**Wafer probe card, 300 mm wafers**

**Who needs it**
- Chip makers test every die before the wafer is cut, so that bad dies are not packaged. The card joins their tester to one die at a time.

**Targets**
- Touch 418 bumps, 22 by 19 at 0.8 mm pitch; the die draws 3 A at 3.3 V.
- Press each bump with 4 to 7 gf at 75 µm of overdrive; survive 100 µm.
- Contact tips within a 25 µm band.
- At full overdrive, nothing else within 0.25 mm of the bumps.
- Latched, flat within 0.1 mm over 300 mm.
- Single contacts replaceable without soldering.
- Structure ready for later dies of the same area: 4,000 contacts, 260 N.
- Carried by one gloved person: 20 kg at most.
- Within 520 × 530 mm, and 75 mm from tester stops to tips.

**Must fit (mm from card centre)**
- Tester guide pins: 16 diameter, y ±221.
- Latch cams: pull on 12.7 diameters at y ±57 and ±123, 33 from the stops, in tracks between 414 and 435 apart.
- Spring pins: 4,850 at 1.4 N, in 13 columns 30.7 apart and rows at y ±98.5, ±137.5 and ±176.5. Blocks need 25 × 27 openings; the four end blocks of the middle rows need 25 × 23, at y ±139.5.
- Prober holder: four seats round 13.5 holes at (±120, 214.5) and (±107, −219); located by 5 diameter pins, the card's at (±148, 220.5) and the holder's at (±135, −225).

**Environment**
- Clean-room air; wafer chuck at 15 to 85 °C. A warm-up soak is acceptable.

**Volume and cost**
- 100 a year.
- Factory cost under 15,000 euro; tooling under 10,000 euro in total.

**Shop and suppliers**
- Own machine shop and clean assembly room. Foundries, moulders, printing bureaus, circuit-board makers, spring makers, sheet-metal shops, ceramics specialists, platers and component distributors are in reach.

---

**The tester pushes harder than the wafer**

The spring pins press with 4,850 × 1.4 N = 6.8 kN, and they push the circuit board away from the tester. At 75 µm the die pushes back with only about 23 N (418 × 5.7 gf); the brief sets 260 N for a later head. So the tester sizes the frame, and the wafer sizes the contacts. Shared equally, the eight latch points take 850 N each; I allow 1,300 N on the outer ones, an estimate still to be tested. A jolt while the card hangs from one hand doubles its 17 kg weight: 17 × 9.81 × 2 = 334 N, taken as 340 N.

**A deep frame full of windows**

The board cannot stay flat by itself, so a stiffener lies behind it, with a window for each of the 78 pin blocks. I make it 48 mm deep. At 60 mm the tips would stand 76.5 mm from the stops, over the limit. At 36 mm the frame would bend about 2.4 times as far, and the 0.1 mm flatness target has no room for that.

The frame holds about 4.5 litres of metal: 12 kg in aluminium, 35 kg in steel. The 20 kg limit settles on 6061-T6. A die-casting tool of this size would use up the tooling allowance, so the frame is milled from plate: roughed, stress relieved, then finished. Window corners have a 4.5 mm radius for the cutter.

The windows leave ribs 5.7 mm wide between columns and 12 mm wide between rows. The board's M3 screws go into the wider ribs. One pin block pushes with 62 × 1.4 = 87 N, which is also the share of a screw between two blocks: about 17 MPa on its stress area. There are 100 screws; four more places stay as bare earthing holes. Beside the head, two bays make room for components on the board's back. Their through openings are only 90 mm long, which leaves two 40 mm wide beams running from rail to rail behind the head.

**Docking hot and latching under load**

A round bush at one end fixes position. The one at the other end is slotted along the card and fixes only rotation. If the frame warms by 65 K, the 442 mm between them grows by 442 × 23e-6 × 65 = 0.66 mm; the 17.5 mm slot gives a 16 mm pin 0.75 mm each way. A screw's head keys the slotted bush.

The prober's holder puts two 5 mm pins of its own into the card. Reckoned from the card's pins at the other end, 65 K moves their sockets by 445.5 × 23e-6 × 65 = 0.67 mm along the card and 135 × 23e-6 × 65 = 0.20 mm across it, or 0.70 mm together. Sockets of 5 mm would have no play for that. They are 6.6 mm wide, which gives 0.8 mm each way and leaves 0.1 mm for tolerances. The price is that this end is located only within 0.8 mm; the card's own pins must do the close locating.

Plain pins would rub in the latch cams: at a friction of 0.15, 6.8 kN means about 1 kN of drag. I use bought cam followers with 6.35 mm studs. At 1,300 N, 5.25 mm from the rail, a stud sees 6,825 N·mm / 25 mm³ = 270 MPa, which suits hardened steel. The studs' plain shanks bear in reamed seats. The shorter end windows leave 1.8 mm of wall beside the outer studs; a 27 mm window there would break into their holes.

**Contacts that bow sideways**

Spring probes with barrels would serve at 0.8 mm pitch. But 4,000 contacts on this area means about 0.25 mm pitch, where a barrel and the wall round it have almost no room. A plain 0.1 mm wire fits, so each contact is a bowed beryllium copper needle.

Two guide plates hold its ends, with their holes offset by 1.26 mm, so every needle bows the same way. A knee at each end of the bow keeps it captive. I estimate 4.7 gf at 75 µm, or 5.7 gf with guide friction.

The guides are machinable ceramic, 1.5 mm thick, with 0.15 mm holes: ten diameters deep. The tips run in a small separate insert of fine-grained nitride ceramic, so only that piece needs the costlier plate. Its flange sits in the lower guide plate, is cemented round the rim, and is overlapped by the head plate on three sides. A 12 µm nickel coat on the tips resists wear and leaves about 0.025 mm of play. A 0.05 mm polyimide film with 0.25 mm holes keeps the needles in place while the upper guide goes on.

**From needle to frame**

A 48 mm square space transformer spreads the needle pads out to the board's lands. A sprung interposer beneath it would allow levelling, but it adds a second set of contacts for every signal. The cost aim decides for soldering.

Behind the board lies an 8 mm stainless backing support. Its 26 × 20 mm raised face backs the needle field, and a 2.5 mm deep moat round it leaves room for vias and capacitors. At 260 N that face carries 0.5 MPa, and 40 mm of solid frame lies beneath.

In front, a mounting ring carries the head plate on a 3.3 mm ledge. A shim under the ring, nominally 0.5 mm, is ground to between 0.3 and 0.8 mm to suit each transformer as soldered. It is 430 stainless, which a magnetic chuck holds. The head plate seats on a 3 mm and a 2.5 mm dowel, so it goes in one way only.

**Lifting it within the width**

Bow handles with 40 mm for gloved fingers and a 15 mm bar would make the card 523 mm wide. Bent sheet lips, 24 mm wide, make it 461 mm.

**Making a hundred a year**

Nothing here needs a costly tool. Ring, head plate and support are milled from free-cutting 303 stainless and ground. The bushes are turned, hardened and ground. Grips, shim and films are laser cut. Two small polycarbonate patches are warm-formed over a simple form to cover chips on the board. Screws, dowels and cam followers are stock sizes.

**Order of assembly**

1. Press bushes, pins and dowels into the stiffener; fit rollers and grips.
2. Lay in the backing support, loose.
3. Fit the board, with its transformer already soldered, and its screws.
4. Add shim and ring, then tighten the support from behind, so that its dowels have followed the board.
5. Build the head aside: lower guide, needles, film, upper guide.
6. Dowel and screw the head into the ring; stick on films and patches.

**Check against the brief**

- 418 bumps at 0.8 mm pitch: met, with 22 × 19 = 418 needles at that pitch.
- 3 A supply: the 340 needles inside the rim alternate between supply and ground, so the mean is 3 / 170 = 18 mA each. Voltage drop to be tested.
- 4 to 7 gf: to be tested; estimate 4.7 to 5.7.
- Surviving 100 µm: to be tested; estimated stress 390 MPa against a yield above 900. Nothing on the card stops the travel, so the prober's chuck must.
- Tips within 25 µm: to be tested. There are no levelling screws, so the plane depends on the soldering fixture.
- 0.25 mm clearance: to be tested; it holds if the shim sets the head's height within 0.025 mm. Tips stand 0.4 mm above the ceramic, which leaves 0.3 mm at full overdrive, or 0.275 mm after a 25 µm tip error.
- Flat within 0.1 mm: to be tested; estimate up to 0.08.
- Replaceable contacts: met. Sixteen screws free the head, four jack screws lift it, and eight more screws release the upper guide.
- 4,000 contacts, 260 N: to be tested for stiffness; the load path is in place. The guides, film and transformer must be redrawn for the finer pitch; the present 0.6 mm lead-ins and 0.25 mm film holes would run together.
- Mass: met, about 17 kg against 20: 12 kg of frame and 5 kg of other parts. The gloved hold on the lips is still to be tried.
- Size: met, 461 × 474 mm within 520 × 530, and 64.5 mm from stops to tips, where 75 is allowed.
- Tester and prober interfaces: to be tested. The positions match, and the sockets give the holder's pins 6.6 − 5 = 1.6 mm of play, where growth needs 2 × 0.70 = 1.4 mm. The card's own pins move up to 296 × 23e-6 × 65 = 0.44 mm apart when hot, and the brief doesn't give the play of the holder's holes for them. The buyer must give that play before release; if it is under 0.44 mm, one pin needs flats and a slightly smaller diameter to free it across the card, as flats alone free too little in a close round hole. A trial docking of the first card, cold and hot, must prove both ends.
- 15 to 85 °C: to be tested. The slot takes the growth, but the tips may drift a few µm per kelvin of card temperature, so the card needs its soak and a fresh height measurement.
- Clean-room air: not shown; the followers' grease and the blackened steel must be checked against the room's rules.
- Volume: to be tested. No process depends on a larger batch, but threading 41,800 needles a year must be timed.
- Cost and tooling: not costed. The milled frame, soldered transformer, bought followers and small insert serve them, but quotes must be added up against both limits before release.

One more open point: the contact pads, not in the model yet, are planned in thin immersion gold over nickel and will wear sooner than hard gold. The buyer must say how many dockings they have to last; if thin gold can't, they must be hard gold.

design.py (build123d, millimetres) builds the pieces and their assembly, and ends with product, the parts list, where each made piece names the folder of its shop programs.

FILE: design.py
"""Vertical wafer probe card, wafer side up. "Lower" means toward the wafer, as the card hangs in use."""
from math import cos, radians, sin

from build123d import *


# Main board, and the tester's grid of screws and contact places
BOARD_W, BOARD_L, BOARD_CORNER = 400, 412, 14
BOARD_T = 6.3
COLUMNS, COLUMN_PITCH, FIRST_ROW, ROW_PITCH = range(-6, 7), 30.7, 79, 39
COVER_HOLES, NOTCH_W = [(-200, 0), (200, 0), (-108, -202)], 9
BOARD_DOWELS, TOOLING_HOLES, DOWEL_D = [(-179, 201), (179, -201)], [(191, 196), (191, -196), (-191, -196)], 3
CLEAR = {1.6: 1.8, 2: 2.4, 2.5: 2.9, 3: 3.4, 4: 4.5}  # clearance hole for each thread
SLIP, DOWEL_GRIP = 0.03, 0.02  # holes are reamed so much over for a pin that slides, and under for an m6 dowel that is pressed in
BOARD_PLAY, RING_PLAY = 0.2, 0.1  # of the board's drilled holes on the stiffener's dowels and on the ring's
EDGE_BREAK = 0.3

# Stiffener
FRAME_W, FRAME_L, RAIL_L, RAIL_STEP = 413, 410, 350, 7.5
FRAME_T = 48  # under 6.8 kN of spring pins the card stays flat within 0.08 over 300
TAB_T, EAR_T, SIDE_HOLE_DEPTH = 10, 24, 21
RAIL_BLEND = 9
WINDOW, BAY, BAY_X, POCKET_R = (25, 27), (115, 144), 136, 4.5
BAY_OPENING = (BAY[0], 90)  # leaves two beams that run from rail to rail behind the head
SHORT_WINDOW = (25, 23)  # for the tester's small utility blocks; leaves a wall beside the outer rollers' studs
EAR_Y, EAR_R, EAR_FLAT, EAR_BLEND = 221, 18, 14, 15
TAB_HOLES, TAB_HOLE_D = [(-120, 214.5), (120, 214.5), (-107, -219), (107, -219)], 13.5
TAB_W, TAB_SHIFT, TAB_END, TAB_R = 55, 9.5, 15.5, 2.5
PIN_SHIFT, PIN_D, PIN_L, PIN_SEAT_DEPTH, PIN_SEAT_MOUTH = (28, 6), 5, 16, 6, 7.5
PIN_SEAT_D = 6.6  # leaves the holder's 5 mm pins 0.8 each way, for growth when hot and tolerances
BUSH_D, BUSH_GRIP, BUSH_CHAMFER = 22, 0.05, 0.8  # still tight in the aluminium at 85 C
BUSH_BORE = 16.03  # 16 F7 for the tester's guide pins, which have no public standard; pressing in closes it by 0.015
SLOT_L, COLLAR_D, COLLAR_T, KEY_X, KEY_D = 17.5, 24, 2.5, -13.2, 4  # the rear bush is slotted for growth when hot, and keyed by a screw's head
ROLLER_YS, ROLLER_Z, ROLLER_D, ROLLER_W = (-123, -57, 57, 123), FRAME_T - 15, 12.7, 9.5  # the tester's latch cams pull on these
# Heavy-stud cam follower CFH 1/2, thread 1/4-28; its plain shank bears in a reamed seat
STUD_D, STUD_PITCH, STUD_L, STUD_PLAIN, STUD_SEAT, SHOULDER_D = 6.35, 0.907, 15.9, 9.5, 10, 10.4
GRIP_L, GRIP_W, GRIP_CORNER, GRIP_T, GRIP_BEND, GRIP_Z = 104, 24, 5, 1.9, 3, FRAME_T - 1
LEG_L, LEG_H, LEG_SHOULDER, GRIP_SCREW_Y = 94, 21, 7, 32

# Backing support and space transformer
SUPPORT_T, SUPPORT_PLAY, SUPPORT_SCREW = 8, 0.5, 52
MOAT, MOAT_DEPTH, ANVIL = 64, 2.5, (26, 20)  # room for vias and capacitors round the face that backs the needles
TRANSFORMER_W, TRANSFORMER_T = 48, 2

# Mounting ring and probe head
RING_W, RING_T, RING_R, RING_SCREW, RING_DOWELS, RING_DOWEL_D = 144, 7.5, 5, 67, [(-31, 64), (31, 64)], 4
SHIM_T = 0.5  # sets the head's height: ground to between 0.3 and 0.8 to suit the transformer as soldered
HEAD_W, HEAD_T, HEAD_R, HEAD_PLAY, HEAD_EDGE = 101, 4.5, 4.5, 0.6, 46.5
RING_BORE, HEAD_BORE, LOWER_BORE, SUPPORT_BORE = (6.5, 3.5), (5, 2.7), (3.4, 0.7), (8, 30)  # counterbores: diameter
LOWER_W, LOWER_R, LOWER_EDGE, POST_D, VENT_EDGE, VENT_D = 47, 1, 20.7, 2.2, 26, 1.2
UPPER_W, UPPER_EDGE, RING_WINDOW, NEEDLE_ROOM, ROOM_R = 82, 37.5, 84, (23, 19), 2.5
GUIDE_T = 1.5
TIP_HOLE, HEAD_HOLE = (0.15, 0.2), (0.15, 0.6)  # the needles' guide holes: diameter, and mouth of the lead-in
INSERT, INSERT_R = (18.2, 15.8), 0.8  # the tips run in an insert of fine-grained nitride ceramic, drilled for each chip
FLANGE_W, FLANGE_T, CEMENT = 3.5, 0.7, 0.1  # its flange is shut in between guide plate and head plate, and cemented round the rim
FILM_W, FILM_T, FILM_HOLE, FILM_ROOM, FILM_ROOM_DEPTH = 47, 0.05, 0.25, 56, 0.3

# Needles: 4 mil pre-curved wires
NEEDLES_X, NEEDLES_Y, NEEDLE_PITCH = 22, 19, 0.8
WIRE_D, HEAD_OUT, TIP_OUT, TIP_L = 0.1, 0.3, 0.4, 1.84
TIP_NICKEL = 0.012  # a wear coat on the straight tip alone, which leaves it 0.024 of play in its hole
OVERDRIVE, FLOAT = 0.1, 0.07  # full travel of the tips under the wafer, and outward until the knees hang on the guide
BOW_R, SHIN_L, KNEE_R = 3, 0.2, 0.3  # 4.7 gf at the usual 0.075 of overdrive, 5.7 with the guide's drag
HEAD_KNEE, TIP_KNEE = 22, 55  # degrees
NEEDLE_BENDS = [(KNEE_R, -HEAD_KNEE, SHIN_L), (BOW_R, HEAD_KNEE + TIP_KNEE, SHIN_L), (KNEE_R, -TIP_KNEE, TIP_L)]  # radius, angle, straight after it
HEAD_REACH, TIP_REACH = ((BOW_R + KNEE_R) * (1 - cos(radians(a))) + SHIN_L * sin(radians(a)) for a in (HEAD_KNEE, TIP_KNEE))
TIP_SHIFT = TIP_REACH - HEAD_REACH
BOW_H = sum((BOW_R + KNEE_R) * sin(radians(a)) + SHIN_L * cos(radians(a)) for a in (HEAD_KNEE, TIP_KNEE))
NEEDLE_H = HEAD_OUT + 2 * GUIDE_T + HEAD_T + TIP_OUT
HEAD_L = NEEDLE_H - BOW_H - TIP_L

# Cover films and patches
COVER, COVER_T, COVER_X, CHIP_X = (122, 144), 0.1, 133.5, 154
PATCH, PATCH_T, PATCH_SHIFTS = (25, 51), 0.3, (3, -10)
BLISTER, BLISTER_H, BLISTER_R, BLISTER_DRAFT = (24, 11), 2.2, 1.5, 15

DIE_VOLTS, DIE_AMPS = 3.3, 3  # supply of the die under test

# Heights
BOARD_TOP = FRAME_T + BOARD_T
NEEDLE_Z = BOARD_TOP + TRANSFORMER_T
RING_Z = BOARD_TOP + SHIM_T
HEAD_Z = NEEDLE_Z + HEAD_OUT + GUIDE_T
LEDGE_T = HEAD_Z - RING_Z
HEAD_TOP = HEAD_Z + HEAD_T


def round_square(edge, *along):
    """Places on the four sides of a square."""
    return [p for a in along for p in ((a, edge), (edge, -a), (-a, -edge), (-edge, a))]


def outward(place, dx, dy):
    x, y = place
    return x + (dx if x > 0 else -dx), y + (dy if y > 0 else -dy)


def round_insert(margin):
    """Sides and corner radius of an outline so far outside the insert's face."""
    return [side + 2 * margin for side in INSERT], INSERT_R + margin


def on_rails(ys, out=0):
    """Places on the right rail's face and then the left one's, with z pointing outward."""
    return [Rot(0, 0, turn) * Location((FRAME_W / 2 + out, y, ROLLER_Z), (0, 90, 0)) for turn in (0, 180) for y in ys]


def contact_place(column, row):
    """Middle of a tester contact field; rows 1 to 3 lie behind the head, -1 to -3 before it."""
    return column * COLUMN_PITCH, (FIRST_ROW + (abs(row) - 0.5) * ROW_PITCH) * row / abs(row)


GRID = [(c * COLUMN_PITCH, s * (FIRST_ROW + r * ROW_PITCH)) for r in range(4) for s in (1, -1) for c in COLUMNS]
EARTH_HOLES = [(c * COLUMN_PITCH, s * FIRST_ROW) for s in (1, -1) for c in (-3, 3)]  # gold-ringed, and left without screws
BOARD_SCREWS = [p for p in GRID if p not in EARTH_HOLES]
WINDOWS = [contact_place(c, r) for r in (-3, -2, -1, 1, 2, 3) for c in COLUMNS if (abs(c), abs(r)) != (6, 2)]
SHORT_WINDOWS = [outward(contact_place(c, r), 0, (WINDOW[1] - SHORT_WINDOW[1]) / 2) for r in (-2, 2) for c in (-6, 6)]
TAB_PINS, PIN_SEATS = ([outward(p, *PIN_SHIFT) for p in pair] for pair in (TAB_HOLES[:2], TAB_HOLES[2:]))
EARS, BAYS = [(0, EAR_Y), (0, -EAR_Y)], [(BAY_X, 0), (-BAY_X, 0)]
SUPPORT_SCREWS = round_square(SUPPORT_SCREW, SUPPORT_SCREW)
RING_SCREWS = round_square(RING_SCREW, 0, RING_SCREW)
HEAD_SCREWS = round_square(HEAD_EDGE, -35, -11.6, 11.6, 35)
JACK_SCREWS = round_square(HEAD_EDGE, HEAD_EDGE)  # nipped against the ledge; for service they lift the head squarely off its dowels
THICK_DOWEL, THIN_DOWEL, THIN_DOWEL_D = (0, HEAD_EDGE), (0, -HEAD_EDGE), 2.5  # the thick one enters no other hole, so the head seats one way only
JIG_HOLES = [(HEAD_EDGE, 0), (-HEAD_EDGE, 0)]
HEAD_FITS = [([THICK_DOWEL], DOWEL_D + SLIP), ([THIN_DOWEL, *JIG_HOLES], THIN_DOWEL_D + SLIP)]
LEDGE_FITS = [([THICK_DOWEL], DOWEL_D - DOWEL_GRIP), ([THIN_DOWEL], THIN_DOWEL_D - DOWEL_GRIP)]
UPPER_SCREWS = round_square(UPPER_EDGE, -LOWER_EDGE, LOWER_EDGE)
LOWER_SCREWS = round_square(LOWER_EDGE, 0, LOWER_EDGE)
POST_HOLES = round_square(LOWER_EDGE, -LOWER_EDGE / 2, LOWER_EDGE / 2)  # the loading jig's posts line up guide plates, head plate and film
VENTS = round_square(VENT_EDGE, -LOWER_EDGE, -LOWER_EDGE / 2, LOWER_EDGE / 2, LOWER_EDGE)
HEADS = [((i - (NEEDLES_X - 1) / 2) * NEEDLE_PITCH, (j - (NEEDLES_Y - 1) / 2) * NEEDLE_PITCH) for i in range(NEEDLES_X) for j in range(NEEDLES_Y)]
# Holes in the stiffener's top: places, diameter, depth
FRAME_THREADS = [(GRID, 3, 10), (COVER_HOLES, 4, 10), ([(KEY_X, EAR_Y)], 2, 9)]
FRAME_FITS = [(BOARD_DOWELS, DOWEL_D - DOWEL_GRIP, 8), (TAB_PINS, PIN_D - DOWEL_GRIP, TAB_T), (EARS, BUSH_D, EAR_T)]
FRAME_HOLES = [(TAB_HOLES, TAB_HOLE_D, TAB_T), ([(0, EAR_Y)], COLLAR_D + 0.2, COLLAR_T), ([(KEY_X, EAR_Y)], KEY_D, COLLAR_T)]
ON_FLOOR, HANGING = (Align.CENTER, Align.CENTER, Align.MIN), (Align.CENTER, Align.CENTER, Align.MAX)


def stiffener_outline():
    with BuildSketch() as outline:
        Rectangle(FRAME_W - 2 * RAIL_STEP, FRAME_L)
        chamfer(outline.vertices(), BOARD_CORNER)
        for side in (1, -1):
            with Locations((side * (FRAME_W - RAIL_STEP) / 2, 0)):
                Trapezoid(RAIL_L + 2 * RAIL_STEP, RAIL_STEP, 45, rotation=-side * 90)
        fillet([v for v in outline.vertices() if abs(abs(v.Y) - RAIL_L / 2 - RAIL_STEP) < 1], RAIL_BLEND)
        SlotCenterToCenter(2 * EAR_Y, 2 * EAR_R, rotation=90)
        fillet([v for v in outline.vertices() if abs(v.X) < EAR_R + 1 and abs(v.Y) < EAR_Y - 1], EAR_BLEND)
        with Locations((0, EAR_Y + EAR_FLAT + EAR_R)):
            Rectangle(2 * EAR_R, 2 * EAR_R, mode=Mode.SUBTRACT)
        for hole in TAB_HOLES:  # seats on the prober's card holder
            middle = Vector(outward(hole, TAB_SHIFT, 0))
            with Locations(middle):
                Rectangle(TAB_W, 2 * TAB_END)
            fillet(outline.vertices().sort_by_distance(middle)[:4], TAB_R)
    return outline.sketch


def make_stiffener():
    outline = stiffener_outline()
    with BuildPart() as frame:
        extrude(outline, FRAME_T, dir=(0, 0, 1))
        left, *_, right = frame.edges().filter_by(Axis.Y).group_by(Axis.X)
        chamfer(left + right, EDGE_BREAK)
        for places, thickness in (([outward(hole, TAB_SHIFT, 0) for hole in TAB_HOLES], TAB_T), (EARS, EAR_T)):
            with BuildSketch():  # tabs and ears are thinned from behind
                with Locations(places):
                    Rectangle(TAB_W + 6 * TAB_R, 4 * TAB_END)
                Rectangle(FRAME_W, FRAME_L, mode=Mode.SUBTRACT)
            extrude(amount=FRAME_T - thickness, mode=Mode.SUBTRACT)
        with BuildSketch():  # windows for the tester's spring pins and bays for the board's parts
            with Locations(WINDOWS):
                RectangleRounded(*WINDOW, POCKET_R)
            with Locations(SHORT_WINDOWS):
                RectangleRounded(*SHORT_WINDOW, POCKET_R)
            with Locations(BAYS):
                RectangleRounded(*BAY_OPENING, 2 * POCKET_R)
        extrude(amount=FRAME_T, mode=Mode.SUBTRACT)
        with BuildSketch(Plane.XY.offset(FRAME_T)):
            RectangleRounded(RING_W + 2 * SUPPORT_PLAY, RING_W + 2 * SUPPORT_PLAY, RING_R + SUPPORT_PLAY)
            with Locations(BAYS):
                RectangleRounded(*BAY, 2 * POCKET_R)
        extrude(amount=-SUPPORT_T, mode=Mode.SUBTRACT)
        with Locations((0, 0, FRAME_T)):
            for places, d, depth in FRAME_THREADS + FRAME_FITS + FRAME_HOLES:
                with Locations(places):
                    Hole(d / 2, depth)
            with Locations(PIN_SEATS):
                CounterSinkHole(PIN_SEAT_D / 2, PIN_SEAT_MOUTH / 2, PIN_SEAT_DEPTH, 90)
        with Locations([Location((x, y, 0), (180, 0, 0)) for x, y in SUPPORT_SCREWS]):
            CounterBoreHole(CLEAR[4] / 2, SUPPORT_BORE[0] / 2, SUPPORT_BORE[1])
        with Locations(on_rails(ROLLER_YS)):
            CounterBoreHole(STUD_D / 2, (STUD_D + SLIP) / 2, STUD_SEAT, SIDE_HOLE_DEPTH)
        with Locations(on_rails((GRIP_SCREW_Y, -GRIP_SCREW_Y))):
            Hole(4 / 2, SIDE_HOLE_DEPTH)
    return frame.part


def make_bush(slotted=False):
    with BuildPart() as bush:
        Cylinder((BUSH_D + BUSH_GRIP) / 2, EAR_T, align=ON_FLOOR)
        Hole(BUSH_BORE / 2)
        chamfer(bush.edges().group_by(Axis.Z)[0], BUSH_CHAMFER)
        if slotted:
            with BuildSketch(Plane.XY.offset(EAR_T)):
                Circle(COLLAR_D / 2)
                with Locations((KEY_X, 0)):
                    Circle(KEY_D / 2, mode=Mode.SUBTRACT)
            extrude(amount=-COLLAR_T)
            with BuildSketch():
                SlotOverall(SLOT_L, BUSH_BORE, rotation=90)
            extrude(amount=EAR_T, mode=Mode.SUBTRACT)
    return bush.part


def make_grip():
    """The origin lies on the rail's face, level with the flange's top."""
    with BuildPart() as grip:
        with BuildSketch(Plane.XZ) as section:
            Polygon((0, 0), (0, -LEG_H), (GRIP_T, -LEG_H), (GRIP_T, -GRIP_T), (GRIP_W, -GRIP_T), (GRIP_W, 0), align=None)
            fillet(section.vertices().sort_by_distance((GRIP_T, -GRIP_T))[0], GRIP_BEND)
            fillet(section.vertices().sort_by_distance((0, 0))[0], GRIP_BEND + GRIP_T)
        extrude(amount=GRIP_L / 2, both=True)
        fillet(grip.edges().filter_by(Axis.Z).group_by(Axis.X)[-1], GRIP_CORNER)
        with BuildSketch(Plane.YZ):
            with Locations((GRIP_L / 2, -LEG_H), (-GRIP_L / 2, -LEG_H)):
                Rectangle(GRIP_L - LEG_L, 2 * (LEG_H - LEG_SHOULDER))
            with Locations((GRIP_SCREW_Y, ROLLER_Z - GRIP_Z), (-GRIP_SCREW_Y, ROLLER_Z - GRIP_Z)):
                Circle(CLEAR[4] / 2)
        extrude(amount=GRIP_T, mode=Mode.SUBTRACT)
    return grip.part


def make_main_board():
    with BuildPart() as board:
        with BuildSketch() as outline:
            Rectangle(BOARD_W, BOARD_L)
            chamfer(outline.vertices(), BOARD_CORNER)
            for place, angle in zip(COVER_HOLES, (180, 0, -90)):
                with Locations(Location(place, angle) * Pos(NOTCH_W / 2, 0)):
                    SlotCenterToCenter(NOTCH_W, NOTCH_W, mode=Mode.SUBTRACT)
        extrude(amount=BOARD_T)
        for places, d in ((GRID + RING_SCREWS, CLEAR[3]), (BOARD_DOWELS + TOOLING_HOLES, DOWEL_D + BOARD_PLAY), (RING_DOWELS, RING_DOWEL_D + RING_PLAY)):
            with Locations(places):
                Hole(d / 2)
    return board.part


def make_transformer():
    with BuildPart() as transformer:
        Box(TRANSFORMER_W, TRANSFORMER_W, TRANSFORMER_T, align=ON_FLOOR)
    return transformer.part


def make_support():
    with BuildPart() as support:
        with BuildSketch():
            RectangleRounded(RING_W, RING_W, RING_R)
        extrude(amount=SUPPORT_T)
        with BuildSketch(Plane.XY.offset(SUPPORT_T)):
            RectangleRounded(MOAT, MOAT, RING_R)
            RectangleRounded(*ANVIL, ROOM_R, mode=Mode.SUBTRACT)
        extrude(amount=-MOAT_DEPTH, mode=Mode.SUBTRACT)
        for places, d in ((SUPPORT_SCREWS, 4), (RING_SCREWS, 3), (RING_DOWELS, RING_DOWEL_D - DOWEL_GRIP)):
            with Locations(places):
                Hole(d / 2)
    return support.part


def make_shim():
    with BuildPart() as shim:
        with BuildSketch():
            RectangleRounded(RING_W, RING_W, RING_R)
            RectangleRounded(HEAD_W, HEAD_W, HEAD_R, mode=Mode.SUBTRACT)
        extrude(amount=SHIM_T)
        for places, d in ((RING_SCREWS, CLEAR[3]), (RING_DOWELS, CLEAR[RING_DOWEL_D])):
            with Locations(places):
                Hole(d / 2)
    return shim.part


def make_ring():
    with BuildPart() as ring:
        with BuildSketch():
            RectangleRounded(RING_W, RING_W, RING_R)
            RectangleRounded(RING_WINDOW, RING_WINDOW, RING_R, mode=Mode.SUBTRACT)
        extrude(amount=RING_T)
        chamfer(ring.faces().sort_by(Axis.Z)[-1].outer_wire().edges(), EDGE_BREAK)
        with BuildSketch(Plane.XY.offset(LEDGE_T)):
            RectangleRounded(HEAD_W + 2 * HEAD_PLAY, HEAD_W + 2 * HEAD_PLAY, HEAD_R + HEAD_PLAY)
        extrude(amount=RING_T, mode=Mode.SUBTRACT)
        with Locations([(x, y, RING_T) for x, y in RING_SCREWS]):
            CounterBoreHole(CLEAR[3] / 2, RING_BORE[0] / 2, RING_BORE[1])
        for places, d in ((HEAD_SCREWS, 2.5), *LEDGE_FITS, (RING_DOWELS, RING_DOWEL_D + SLIP)):
            with Locations(places):
                Hole(d / 2)
    return ring.part


def make_head_plate():
    with BuildPart() as plate:
        with BuildSketch():
            RectangleRounded(HEAD_W, HEAD_W, HEAD_R)
            RectangleRounded(*NEEDLE_ROOM, ROOM_R, mode=Mode.SUBTRACT)
        extrude(amount=HEAD_T)
        chamfer(plate.faces().sort_by(Axis.Z)[-1].outer_wire().edges(), EDGE_BREAK)
        with BuildSketch():
            RectangleRounded(FILM_ROOM, FILM_ROOM, RING_R)
        extrude(amount=FILM_ROOM_DEPTH, mode=Mode.SUBTRACT)
        with Locations([(x, y, HEAD_T) for x, y in HEAD_SCREWS]):
            CounterBoreHole(CLEAR[2.5] / 2, HEAD_BORE[0] / 2, HEAD_BORE[1])
        for places, d in ((JACK_SCREWS, 3), (UPPER_SCREWS, 2), (LOWER_SCREWS, 1.6), *HEAD_FITS, (POST_HOLES, POST_D), (VENTS, VENT_D)):
            with Locations(places):
                Hole(d / 2)
    return plate.part


def make_lower_guide():
    with BuildPart() as guide:
        with BuildSketch():
            RectangleRounded(LOWER_W, LOWER_W, LOWER_R)
        extrude(amount=GUIDE_T)
        for (size, r), depth in ((round_insert(CEMENT), GUIDE_T), (round_insert(FLANGE_W + CEMENT), FLANGE_T)):
            with BuildSketch(Location((-TIP_SHIFT, 0))):
                RectangleRounded(*size, r)
            extrude(amount=depth, mode=Mode.SUBTRACT)
        with Locations([(x, y, GUIDE_T) for x, y in LOWER_SCREWS]):
            CounterBoreHole(CLEAR[1.6] / 2, LOWER_BORE[0] / 2, LOWER_BORE[1])
        with Locations(POST_HOLES):
            Hole(POST_D / 2)
    return guide.part


def make_upper_guide():
    with BuildPart() as guide:
        with BuildSketch():
            RectangleRounded(UPPER_W, UPPER_W, RING_R)
        extrude(amount=GUIDE_T)
        with Locations([(x, y, GUIDE_T) for x, y in HEADS]):
            CounterSinkHole(HEAD_HOLE[0] / 2, HEAD_HOLE[1] / 2, GUIDE_T, 90)
        with Locations(UPPER_SCREWS):
            Hole(CLEAR[2] / 2)
        with Locations(POST_HOLES):
            Hole(POST_D / 2)
    return guide.part


def make_insert():
    with BuildPart() as insert:
        for (size, r), height in ((round_insert(0), GUIDE_T), (round_insert(FLANGE_W), FLANGE_T)):
            with BuildSketch():
                RectangleRounded(*size, r)
            extrude(amount=height)
        with Locations([Location((x, y, 0), (180, 0, 0)) for x, y in HEADS]):
            CounterSinkHole(TIP_HOLE[0] / 2, TIP_HOLE[1] / 2, GUIDE_T, 90)
    return insert.part


def make_film():
    with BuildPart() as film:
        Box(FILM_W, FILM_W, FILM_T, align=ON_FLOOR)
        with Locations(POST_HOLES):
            Hole(POST_D / 2)
        with Locations(HEADS):
            Hole(FILM_HOLE / 2)
    return film.part


def make_needle():
    """From the transformer's pad: head, knee, bow, knee, and a flat tip for bumps. The knees keep it between the guides:
    with the probe head off the card it slides back 0.7 at most, and its tip stays 1.1 in the insert."""
    with BuildPart() as needle:
        with BuildLine(Plane.XZ):
            wire = Line((0, 0), (0, HEAD_L))
            for radius, angle, straight in NEEDLE_BENDS:
                bend = JernArc(wire @ 1, wire % 1, radius, angle)
                wire = Line(bend @ 1, bend @ 1 + (bend % 1) * straight)
        with BuildSketch():
            Circle(WIRE_D / 2)
        sweep()
    return needle.part


def make_cover_film():
    with BuildPart() as film:
        with BuildSketch():
            with Locations((COVER_X, 0)):
                Rectangle(*COVER)
            with Locations((CHIP_X, 0)):
                SlotOverall(*BLISTER, rotation=90, mode=Mode.SUBTRACT)
        extrude(amount=COVER_T)
    return film.part


def make_blister(skin=0):
    with BuildPart(mode=Mode.PRIVATE) as blister:
        with BuildSketch():
            SlotOverall(BLISTER[0] + 2 * skin, BLISTER[1] + 2 * skin, rotation=90)
        extrude(amount=BLISTER_H + skin, taper=BLISTER_DRAFT)
        fillet(blister.edges().group_by(Axis.Z)[-1], BLISTER_R + skin)
    return blister.part


def make_patch(shift):
    with BuildPart() as patch:
        with Locations((0, shift)):
            Box(*PATCH, PATCH_T, align=ON_FLOOR)
        add(make_blister(PATCH_T))
        add(make_blister(), mode=Mode.SUBTRACT)
    return patch.part


# Bought parts
def make_screw(d, length, head_d, head_h, key=None, button=False):
    """With a hexagon socket for this key, or else a cross recess."""
    with BuildPart() as screw:
        with BuildSketch(Plane.XZ):
            with BuildLine():
                rim, crown = ((head_d / 2, 0.15 * head_h), (0.6 * key, head_h)) if button else ((head_d / 2, 0.9 * head_h), (0.46 * head_d, head_h))
                Polyline(crown, (0, head_h), (0, -length), (d / 2, -length), (d / 2, 0), (head_d / 2, 0), rim)
                RadiusArc(crown, rim, 0.55 * head_d)
            make_face()
        revolve()
        with BuildSketch(Plane.XY.offset(head_h)):
            if key:
                RegularPolygon(key / 2, 6, major_radius=False)
            else:
                Rectangle(d, d / 4)
                Rectangle(d / 4, d)
        extrude(amount=-0.55 * head_h, mode=Mode.SUBTRACT)
    return screw.part


def make_jack_screw(d=3, length=4):
    with BuildPart() as screw:
        Cylinder(d / 2, length, align=HANGING)
        chamfer(screw.edges().sort_by(Axis.Z)[0], 0.35)
        with BuildSketch():
            RegularPolygon(d / 4, 6, major_radius=False)
        extrude(amount=-d / 2, mode=Mode.SUBTRACT)
    return screw.part


def make_dowel(d, length):
    with BuildPart() as dowel:
        Cylinder(d / 2, length, align=ON_FLOOR)
        chamfer(dowel.edges().filter_by(GeomType.CIRCLE), d / 10)
    return dowel.part


def make_roller_stud():
    with BuildPart() as stud:
        Cylinder(STUD_D / 2, STUD_L, align=HANGING)
        Cylinder(SHOULDER_D / 2, ROLLER_W + 1, align=ON_FLOOR)
        with BuildSketch(Plane.XY.offset(ROLLER_W + 1)):
            RegularPolygon(1.5, 6, major_radius=False)
        extrude(amount=-3, mode=Mode.SUBTRACT)
    return stud.part


def make_roller():
    with BuildPart() as roller:
        with Locations((0, 0, 0.5)):
            Cylinder(ROLLER_D / 2, ROLLER_W, align=ON_FLOOR)
        chamfer(roller.edges().filter_by(GeomType.CIRCLE), 0.8)
        Hole(SHOULDER_D / 2 + 0.03)
    return roller.part


def copies(name, count):
    return [f"{name}-{n + 1}" for n in range(count)]


if __name__ == "__main__":
    needle, grip, cover_film = make_needle(), make_grip(), make_cover_film()
    stud, roller = make_roller_stud(), make_roller()
    board_screw, grip_screw = make_screw(3, 12, 5.7, 1.65, 2, button=True), make_screw(4, 10, 7.6, 2.2, 2.5, button=True)
    support_screw, ring_screw = make_screw(4, 16, 7, 4, 3), make_screw(3, 16, 5.5, 3, 2.5)
    head_screw, upper_screw = make_screw(2.5, 5, 4.5, 2.5, 2), make_screw(2, 6, 3.8, 2, 1.5)
    lower_screw, jack_screw = make_screw(1.6, 4, 2.8, 0.5), make_jack_screw()
    tab_pin, board_dowel, ring_dowel = make_dowel(PIN_D, PIN_L), make_dowel(DOWEL_D, 12), make_dowel(RING_DOWEL_D, 20)
    sides = [Rot(0, 0, 0), Rot(0, 0, 180)]
    rollers, grip_screws = on_rails(ROLLER_YS), on_rails((GRIP_SCREW_Y, -GRIP_SCREW_Y), GRIP_T)

    assembly = Compound(children=[
        Location((0, 0, 0)) * make_stiffener(),  # Stiffener-1
        Location((0, -EAR_Y, FRAME_T - EAR_T)) * make_bush(),  # Round bush-1
        Location((0, EAR_Y, FRAME_T - EAR_T)) * make_bush(slotted=True),  # Slotted bush-1
        Location((KEY_X, EAR_Y, FRAME_T - COLLAR_T)) * make_screw(2, 4, 3.8, 2, 1.5),  # Key screw-1
        *[Location((x, y, FRAME_T - TAB_T)) * tab_pin for x, y in TAB_PINS],  # Tab pin
        *[place * stud for place in rollers],  # Roller stud
        *[place * roller for place in rollers],  # Latch roller
        *[side * Location((FRAME_W / 2, 0, GRIP_Z)) * grip for side in sides],  # Grip
        *[place * grip_screw for place in grip_screws],  # Grip screw
        Location((0, 0, FRAME_T - SUPPORT_T)) * make_support(),  # Backing support-1
        *[Location((x, y, SUPPORT_BORE[1]), (180, 0, 0)) * support_screw for x, y in SUPPORT_SCREWS],  # Support screw
        *[Location((x, y, FRAME_T - 6)) * board_dowel for x, y in BOARD_DOWELS],  # Board dowel
        Location((0, 0, FRAME_T)) * make_main_board(),  # Main board-1
        *[Location((x, y, BOARD_TOP)) * board_screw for x, y in BOARD_SCREWS],  # Board screw
        Location((0, 0, BOARD_TOP)) * make_transformer(),  # Space transformer-1
        *[Location((x, y, FRAME_T - 6)) * ring_dowel for x, y in RING_DOWELS],  # Ring dowel
        Location((0, 0, BOARD_TOP)) * make_shim(),  # Height shim-1
        Location((0, 0, RING_Z)) * make_ring(),  # Mounting ring-1
        *[Location((x, y, RING_Z + RING_T - RING_BORE[1])) * ring_screw for x, y in RING_SCREWS],  # Ring screw
        Location((*THICK_DOWEL, RING_Z)) * make_dowel(DOWEL_D, 6),  # Head dowel-1
        Location((*THIN_DOWEL, RING_Z)) * make_dowel(THIN_DOWEL_D, 6),  # Thin head dowel-1
        Location((0, 0, HEAD_Z)) * make_head_plate(),  # Head plate-1
        *[Location((x, y, HEAD_TOP - HEAD_BORE[1])) * head_screw for x, y in HEAD_SCREWS],  # Head screw
        *[Location((x, y, HEAD_Z + 4)) * jack_screw for x, y in JACK_SCREWS],  # Jack screw
        Location((0, 0, HEAD_TOP)) * make_lower_guide(),  # Lower guide plate-1
        *[Location((x, y, HEAD_TOP + GUIDE_T - LOWER_BORE[1])) * lower_screw for x, y in LOWER_SCREWS],  # Lower guide screw
        Location((0, 0, HEAD_Z - GUIDE_T)) * make_upper_guide(),  # Upper guide plate-1
        *[Location((x, y, HEAD_Z - GUIDE_T), (180, 0, 0)) * upper_screw for x, y in UPPER_SCREWS],  # Upper guide screw
        Location((-TIP_SHIFT, 0, HEAD_TOP)) * make_insert(),  # Guide insert-1
        Location((0, 0, HEAD_Z + FILM_ROOM_DEPTH / 2)) * make_film(),  # Positioning film-1
        *[Location((x, y, NEEDLE_Z)) * needle for x, y in HEADS],  # Needle
        *[side * Location((0, 0, BOARD_TOP)) * cover_film for side in sides],  # Cover film
        Location((-CHIP_X, 0, BOARD_TOP + COVER_T)) * make_patch(PATCH_SHIFTS[0]),  # Left patch-1
        Location((CHIP_X, 0, BOARD_TOP + COVER_T)) * make_patch(PATCH_SHIFTS[1]),  # Right patch-1
    ])

    UP, DOWN, RIGHT, LEFT = [0, 0, 1], [0, 0, -1], [1, 0, 0], [-1, 0, 0]
    STAINLESS, FREE_CUTTING, FOLLOWER = "stainless steel 304", "stainless steel 303", "heavy-stud cam follower CFH 1/2, 12.7 x 9.5, 1/4-28, hexagon socket"
    needles, studs, latch_rollers = copies("Needle", len(HEADS)), copies("Roller stud", 8), copies("Latch roller", 8)
    front_row, head_dowels = needles[::NEEDLES_Y], ["Head dowel-1", "Thin head dowel-1"]
    product = {
        "name": "Vertical wafer probe card",
        "yearly": 100,
        "part_of": "wafer prober",
        "pieces": {
            "Stiffener": {"folder": "stiffener", "material": "aluminium 6061-T6", "finish": "anodised aluminium"},
            "Round bush": {"folder": "round_bush", "material": "tool steel O1", "finish": "blackened steel"},
            "Slotted bush": {"folder": "slotted_bush", "material": "stainless steel 420", "finish": "steel", "inside": "blackened steel"},
            "Grip": {"folder": "grip", "material": STAINLESS, "finish": STAINLESS},
            "Backing support": {"folder": "support", "material": FREE_CUTTING, "finish": FREE_CUTTING},
            "Main board": {"folder": "main_board", "material": "FR4", "finish": "#14523e plastic"},
            "Space transformer": {"folder": "transformer", "material": "FR4", "finish": "#14523e plastic"},
            "Height shim": {"folder": "shim", "material": "stainless steel 430", "finish": "stainless steel 430"},
            "Mounting ring": {"folder": "ring", "material": FREE_CUTTING, "finish": FREE_CUTTING},
            "Head plate": {"folder": "head_plate", "material": FREE_CUTTING, "finish": FREE_CUTTING},
            "Lower guide plate": {"folder": "lower_guide", "material": "ceramic machinable", "finish": "white ceramic"},
            "Upper guide plate": {"folder": "upper_guide", "material": "ceramic machinable", "finish": "white ceramic"},
            "Guide insert": {"folder": "insert", "material": "ceramic machinable", "finish": "#55584f ceramic"},
            "Positioning film": {"folder": "film", "material": "polyimide film", "finish": "#b8741a plastic", "flexible": True},
            "Needle": {"folder": "needle", "material": "beryllium copper", "finish": "gold", "flexible": True},
            "Cover film": {"folder": "cover_film", "material": "polyimide film", "finish": "clear green", "flexible": True},
            "Left patch": {"folder": "left_patch", "material": "PC", "finish": "#0f4834 plastic"},
            "Right patch": {"folder": "right_patch", "material": "PC", "finish": "#0f4834 plastic"},
            "Roller stud": {"bought": FOLLOWER, "material": "bearing steel 100Cr6", "finish": "blackened steel", "grams": 11,
                            "threads": [{"male": True, "d": STUD_D, "pitch": STUD_PITCH, "from": [0, 0, -STUD_PLAIN], "to": [0, 0, -STUD_L]}]},
            "Latch roller": {"bought": FOLLOWER, "material": "bearing steel 100Cr6", "finish": "blackened steel", "grams": 3},
            "Lower guide screw": {"bought": "precision pan head screw M1.6 x 4, head 2.8 x 0.5, cross recess 0",
                                  "material": STAINLESS, "finish": STAINLESS, "grams": 0.07,
                                  "threads": [{"male": True, "d": 1.6, "pitch": 0.35, "from": [0, 0, 0], "to": [0, 0, -4]}]},
            "Key screw": {"bought": "ISO4762 M2x4", "finish": "blackened steel"},
            **{name: {"bought": size, "finish": STAINLESS} for name, size in {
                "Board screw": "ISO7380 M3x12", "Grip screw": "ISO7380 M4x10", "Support screw": "ISO4762 M4x16", "Ring screw": "ISO4762 M3x16",
                "Head screw": "ISO4762 M2.5x5", "Upper guide screw": "ISO4762 M2x6", "Jack screw": "ISO4026 M3x4", "Tab pin": "ISO2338 5x16",
                "Board dowel": "ISO2338 3x12", "Ring dowel": "ISO2338 4x20", "Head dowel": "ISO2338 3x6", "Thin head dowel": "ISO2338 2.5x6"}.items()},
        },
        "bodies": {"card": ["Stiffener-1"], "needles": front_row, **{name: [name] for name in latch_rollers}},
        "joins": [
            *[[name, "Stiffener-1", "press"] for name in ["Round bush-1", "Slotted bush-1", *copies("Tab pin", 2), *copies("Board dowel", 2)]],
            *[[name, "Backing support-1", "press"] for name in copies("Ring dowel", 2)],
            *[[name, "Mounting ring-1", "press"] for name in head_dowels],
            *[[name, "Stiffener-1", "glue"] for name in studs],  # screwed in with thread-locker
            # The needle pads set the plane of the tips: through reflow and until the underfill has set, vacuum holds them
            # on a lapped flat that stands parallel to the board's back within 0.02 over the transformer's width
            ["Space transformer-1", "Main board-1", "solder"],
            ["Guide insert-1", "Lower guide plate-1", "glue"],  # lined up dry with the post holes under a microscope, then epoxied
            *[[name, "Main board-1", "glue"] for name in copies("Cover film", 2)],  # films and patches stick by transfer adhesive
            ["Right patch-1", "Cover film-1", "glue"], ["Left patch-1", "Cover film-2", "glue"],
        ],
        # Nothing on the card ends the overdrive: the prober's chuck stops at its programmed height
        "joints": [{"name": "touchdown", "type": "slide", "on": "card", "moves": "needles", "at": [0, 0, NEEDLE_Z + NEEDLE_H], "axis": DOWN,
                    "range": [-FLOAT, OVERDRIVE], "holds_by": "load"},
                   *[{"name": f"roller {n + 1}", "type": "hinge", "on": "card", "moves": name, "at": place.position, "axis": RIGHT}
                     for n, (name, place) in enumerate(zip(latch_rollers, rollers))]],
        "stops": [{"joint": "touchdown", "at": -FLOAT, "between": ["Needle-1", "Guide insert-1"]}],
        "bends": [[name, "Space transformer-1"] for name in front_row],
        "order": [
            {"put": ["Stiffener-1"]},
            {"put": ["Round bush-1", "Slotted bush-1", *copies("Tab pin", 2), *copies("Board dowel", 2)], "from": UP, "travel": 30},
            {"put": ["Key screw-1"], "from": UP, "travel": 15},
            {"put": studs[:4] + latch_rollers[:4], "from": RIGHT, "travel": 20},
            {"put": studs[4:] + latch_rollers[4:], "from": LEFT, "travel": 20},
            {"put": copies("Grip", 2), "from": UP, "travel": 30},
            {"put": ["Grip screw-1", "Grip screw-2"], "from": RIGHT, "travel": 40},
            {"put": ["Grip screw-3", "Grip screw-4"], "from": LEFT, "travel": 40},
            {"group": "support", "steps": [{"put": ["Backing support-1"]}, {"put": copies("Ring dowel", 2), "from": UP, "travel": 25}]},
            {"put": ["@support"], "from": UP, "travel": 20},
            {"group": "board", "steps": [{"put": ["Main board-1"]}, {"put": ["Space transformer-1"], "from": UP, "travel": 15}]},
            {"put": ["@board"], "from": UP, "travel": 30},
            {"put": copies("Board screw", len(BOARD_SCREWS)), "from": UP, "travel": 50},
            {"put": ["Height shim-1"], "from": UP, "travel": 50},
            {"group": "ring", "steps": [{"put": ["Mounting ring-1"]}, {"put": head_dowels, "from": UP, "travel": 15}]},
            {"put": ["@ring"], "from": UP, "travel": 60},
            {"put": copies("Ring screw", 8), "from": UP, "travel": 80},
            {"put": copies("Support screw", 4), "from": DOWN, "travel": 55},  # until now the support floats, so that its dowels follow the board
            {"group": "lower guide", "steps": [{"put": ["Lower guide plate-1"]}, {"put": ["Guide insert-1"], "from": DOWN, "travel": 5}]},
            {"group": "probe head", "steps": [
                {"put": ["Head plate-1"]},
                {"put": ["@lower guide", *copies("Jack screw", 4)], "from": UP, "travel": 10},
                {"put": copies("Lower guide screw", 8), "from": UP, "travel": 10},
                {"put": needles, "from": DOWN, "travel": 10},
                {"put": ["Positioning film-1"], "from": DOWN, "travel": 10},
                {"put": ["Upper guide plate-1"], "from": DOWN, "travel": 10},
                {"put": copies("Upper guide screw", 8), "from": DOWN, "travel": 10}]},
            {"put": ["@probe head"], "from": UP, "travel": 90},
            {"put": copies("Head screw", 16), "from": UP, "travel": 110},
            {"put": copies("Cover film", 2), "from": UP, "travel": 45},
            {"put": ["Left patch-1", "Right patch-1"], "from": UP, "travel": 55},
        ],
        "show": [{"move": {f"roller {n + 1}": 360 for n in range(8)}, "seconds": 2},
                 *[{"move": {"touchdown": travel}, "seconds": 1.3} for travel in (-FLOAT, OVERDRIVE, 0)]],
        "spec": {"wafer": 300, "range_c": [15, 85], "volts": DIE_VOLTS, "grams": 17000, "size": [461, 474, None],  # the temperatures are the chuck's
                 "mates": [["Round bush-1", "tester guide pin 16", [0, -EAR_Y, FRAME_T - EAR_T], DOWN],
                           ["Slotted bush-1", "tester guide pin 16", [0, EAR_Y, FRAME_T - EAR_T], DOWN],
                           ["Main board-1", "tester spring pin blocks"], ["Latch roller-1", "tester latch cam 12.7"],
                           ["Stiffener-1", "prober card holder"], ["Needle-1", "die bumps at 0.8 pitch"]],
                 "loads": [{"on": "Space transformer-1", "newtons": 260, "way": DOWN},  # a full head of 4,000 needles; these 418 press with 23
                           {"on": "Roller stud-1", "newtons": 1300, "way": DOWN},  # an outer roller's share of 4,850 spring pins at 1.4 each
                           {"on": "Grip-1", "newtons": 340, "way": DOWN}]},  # the card, needles down, jolted on one grip
    }
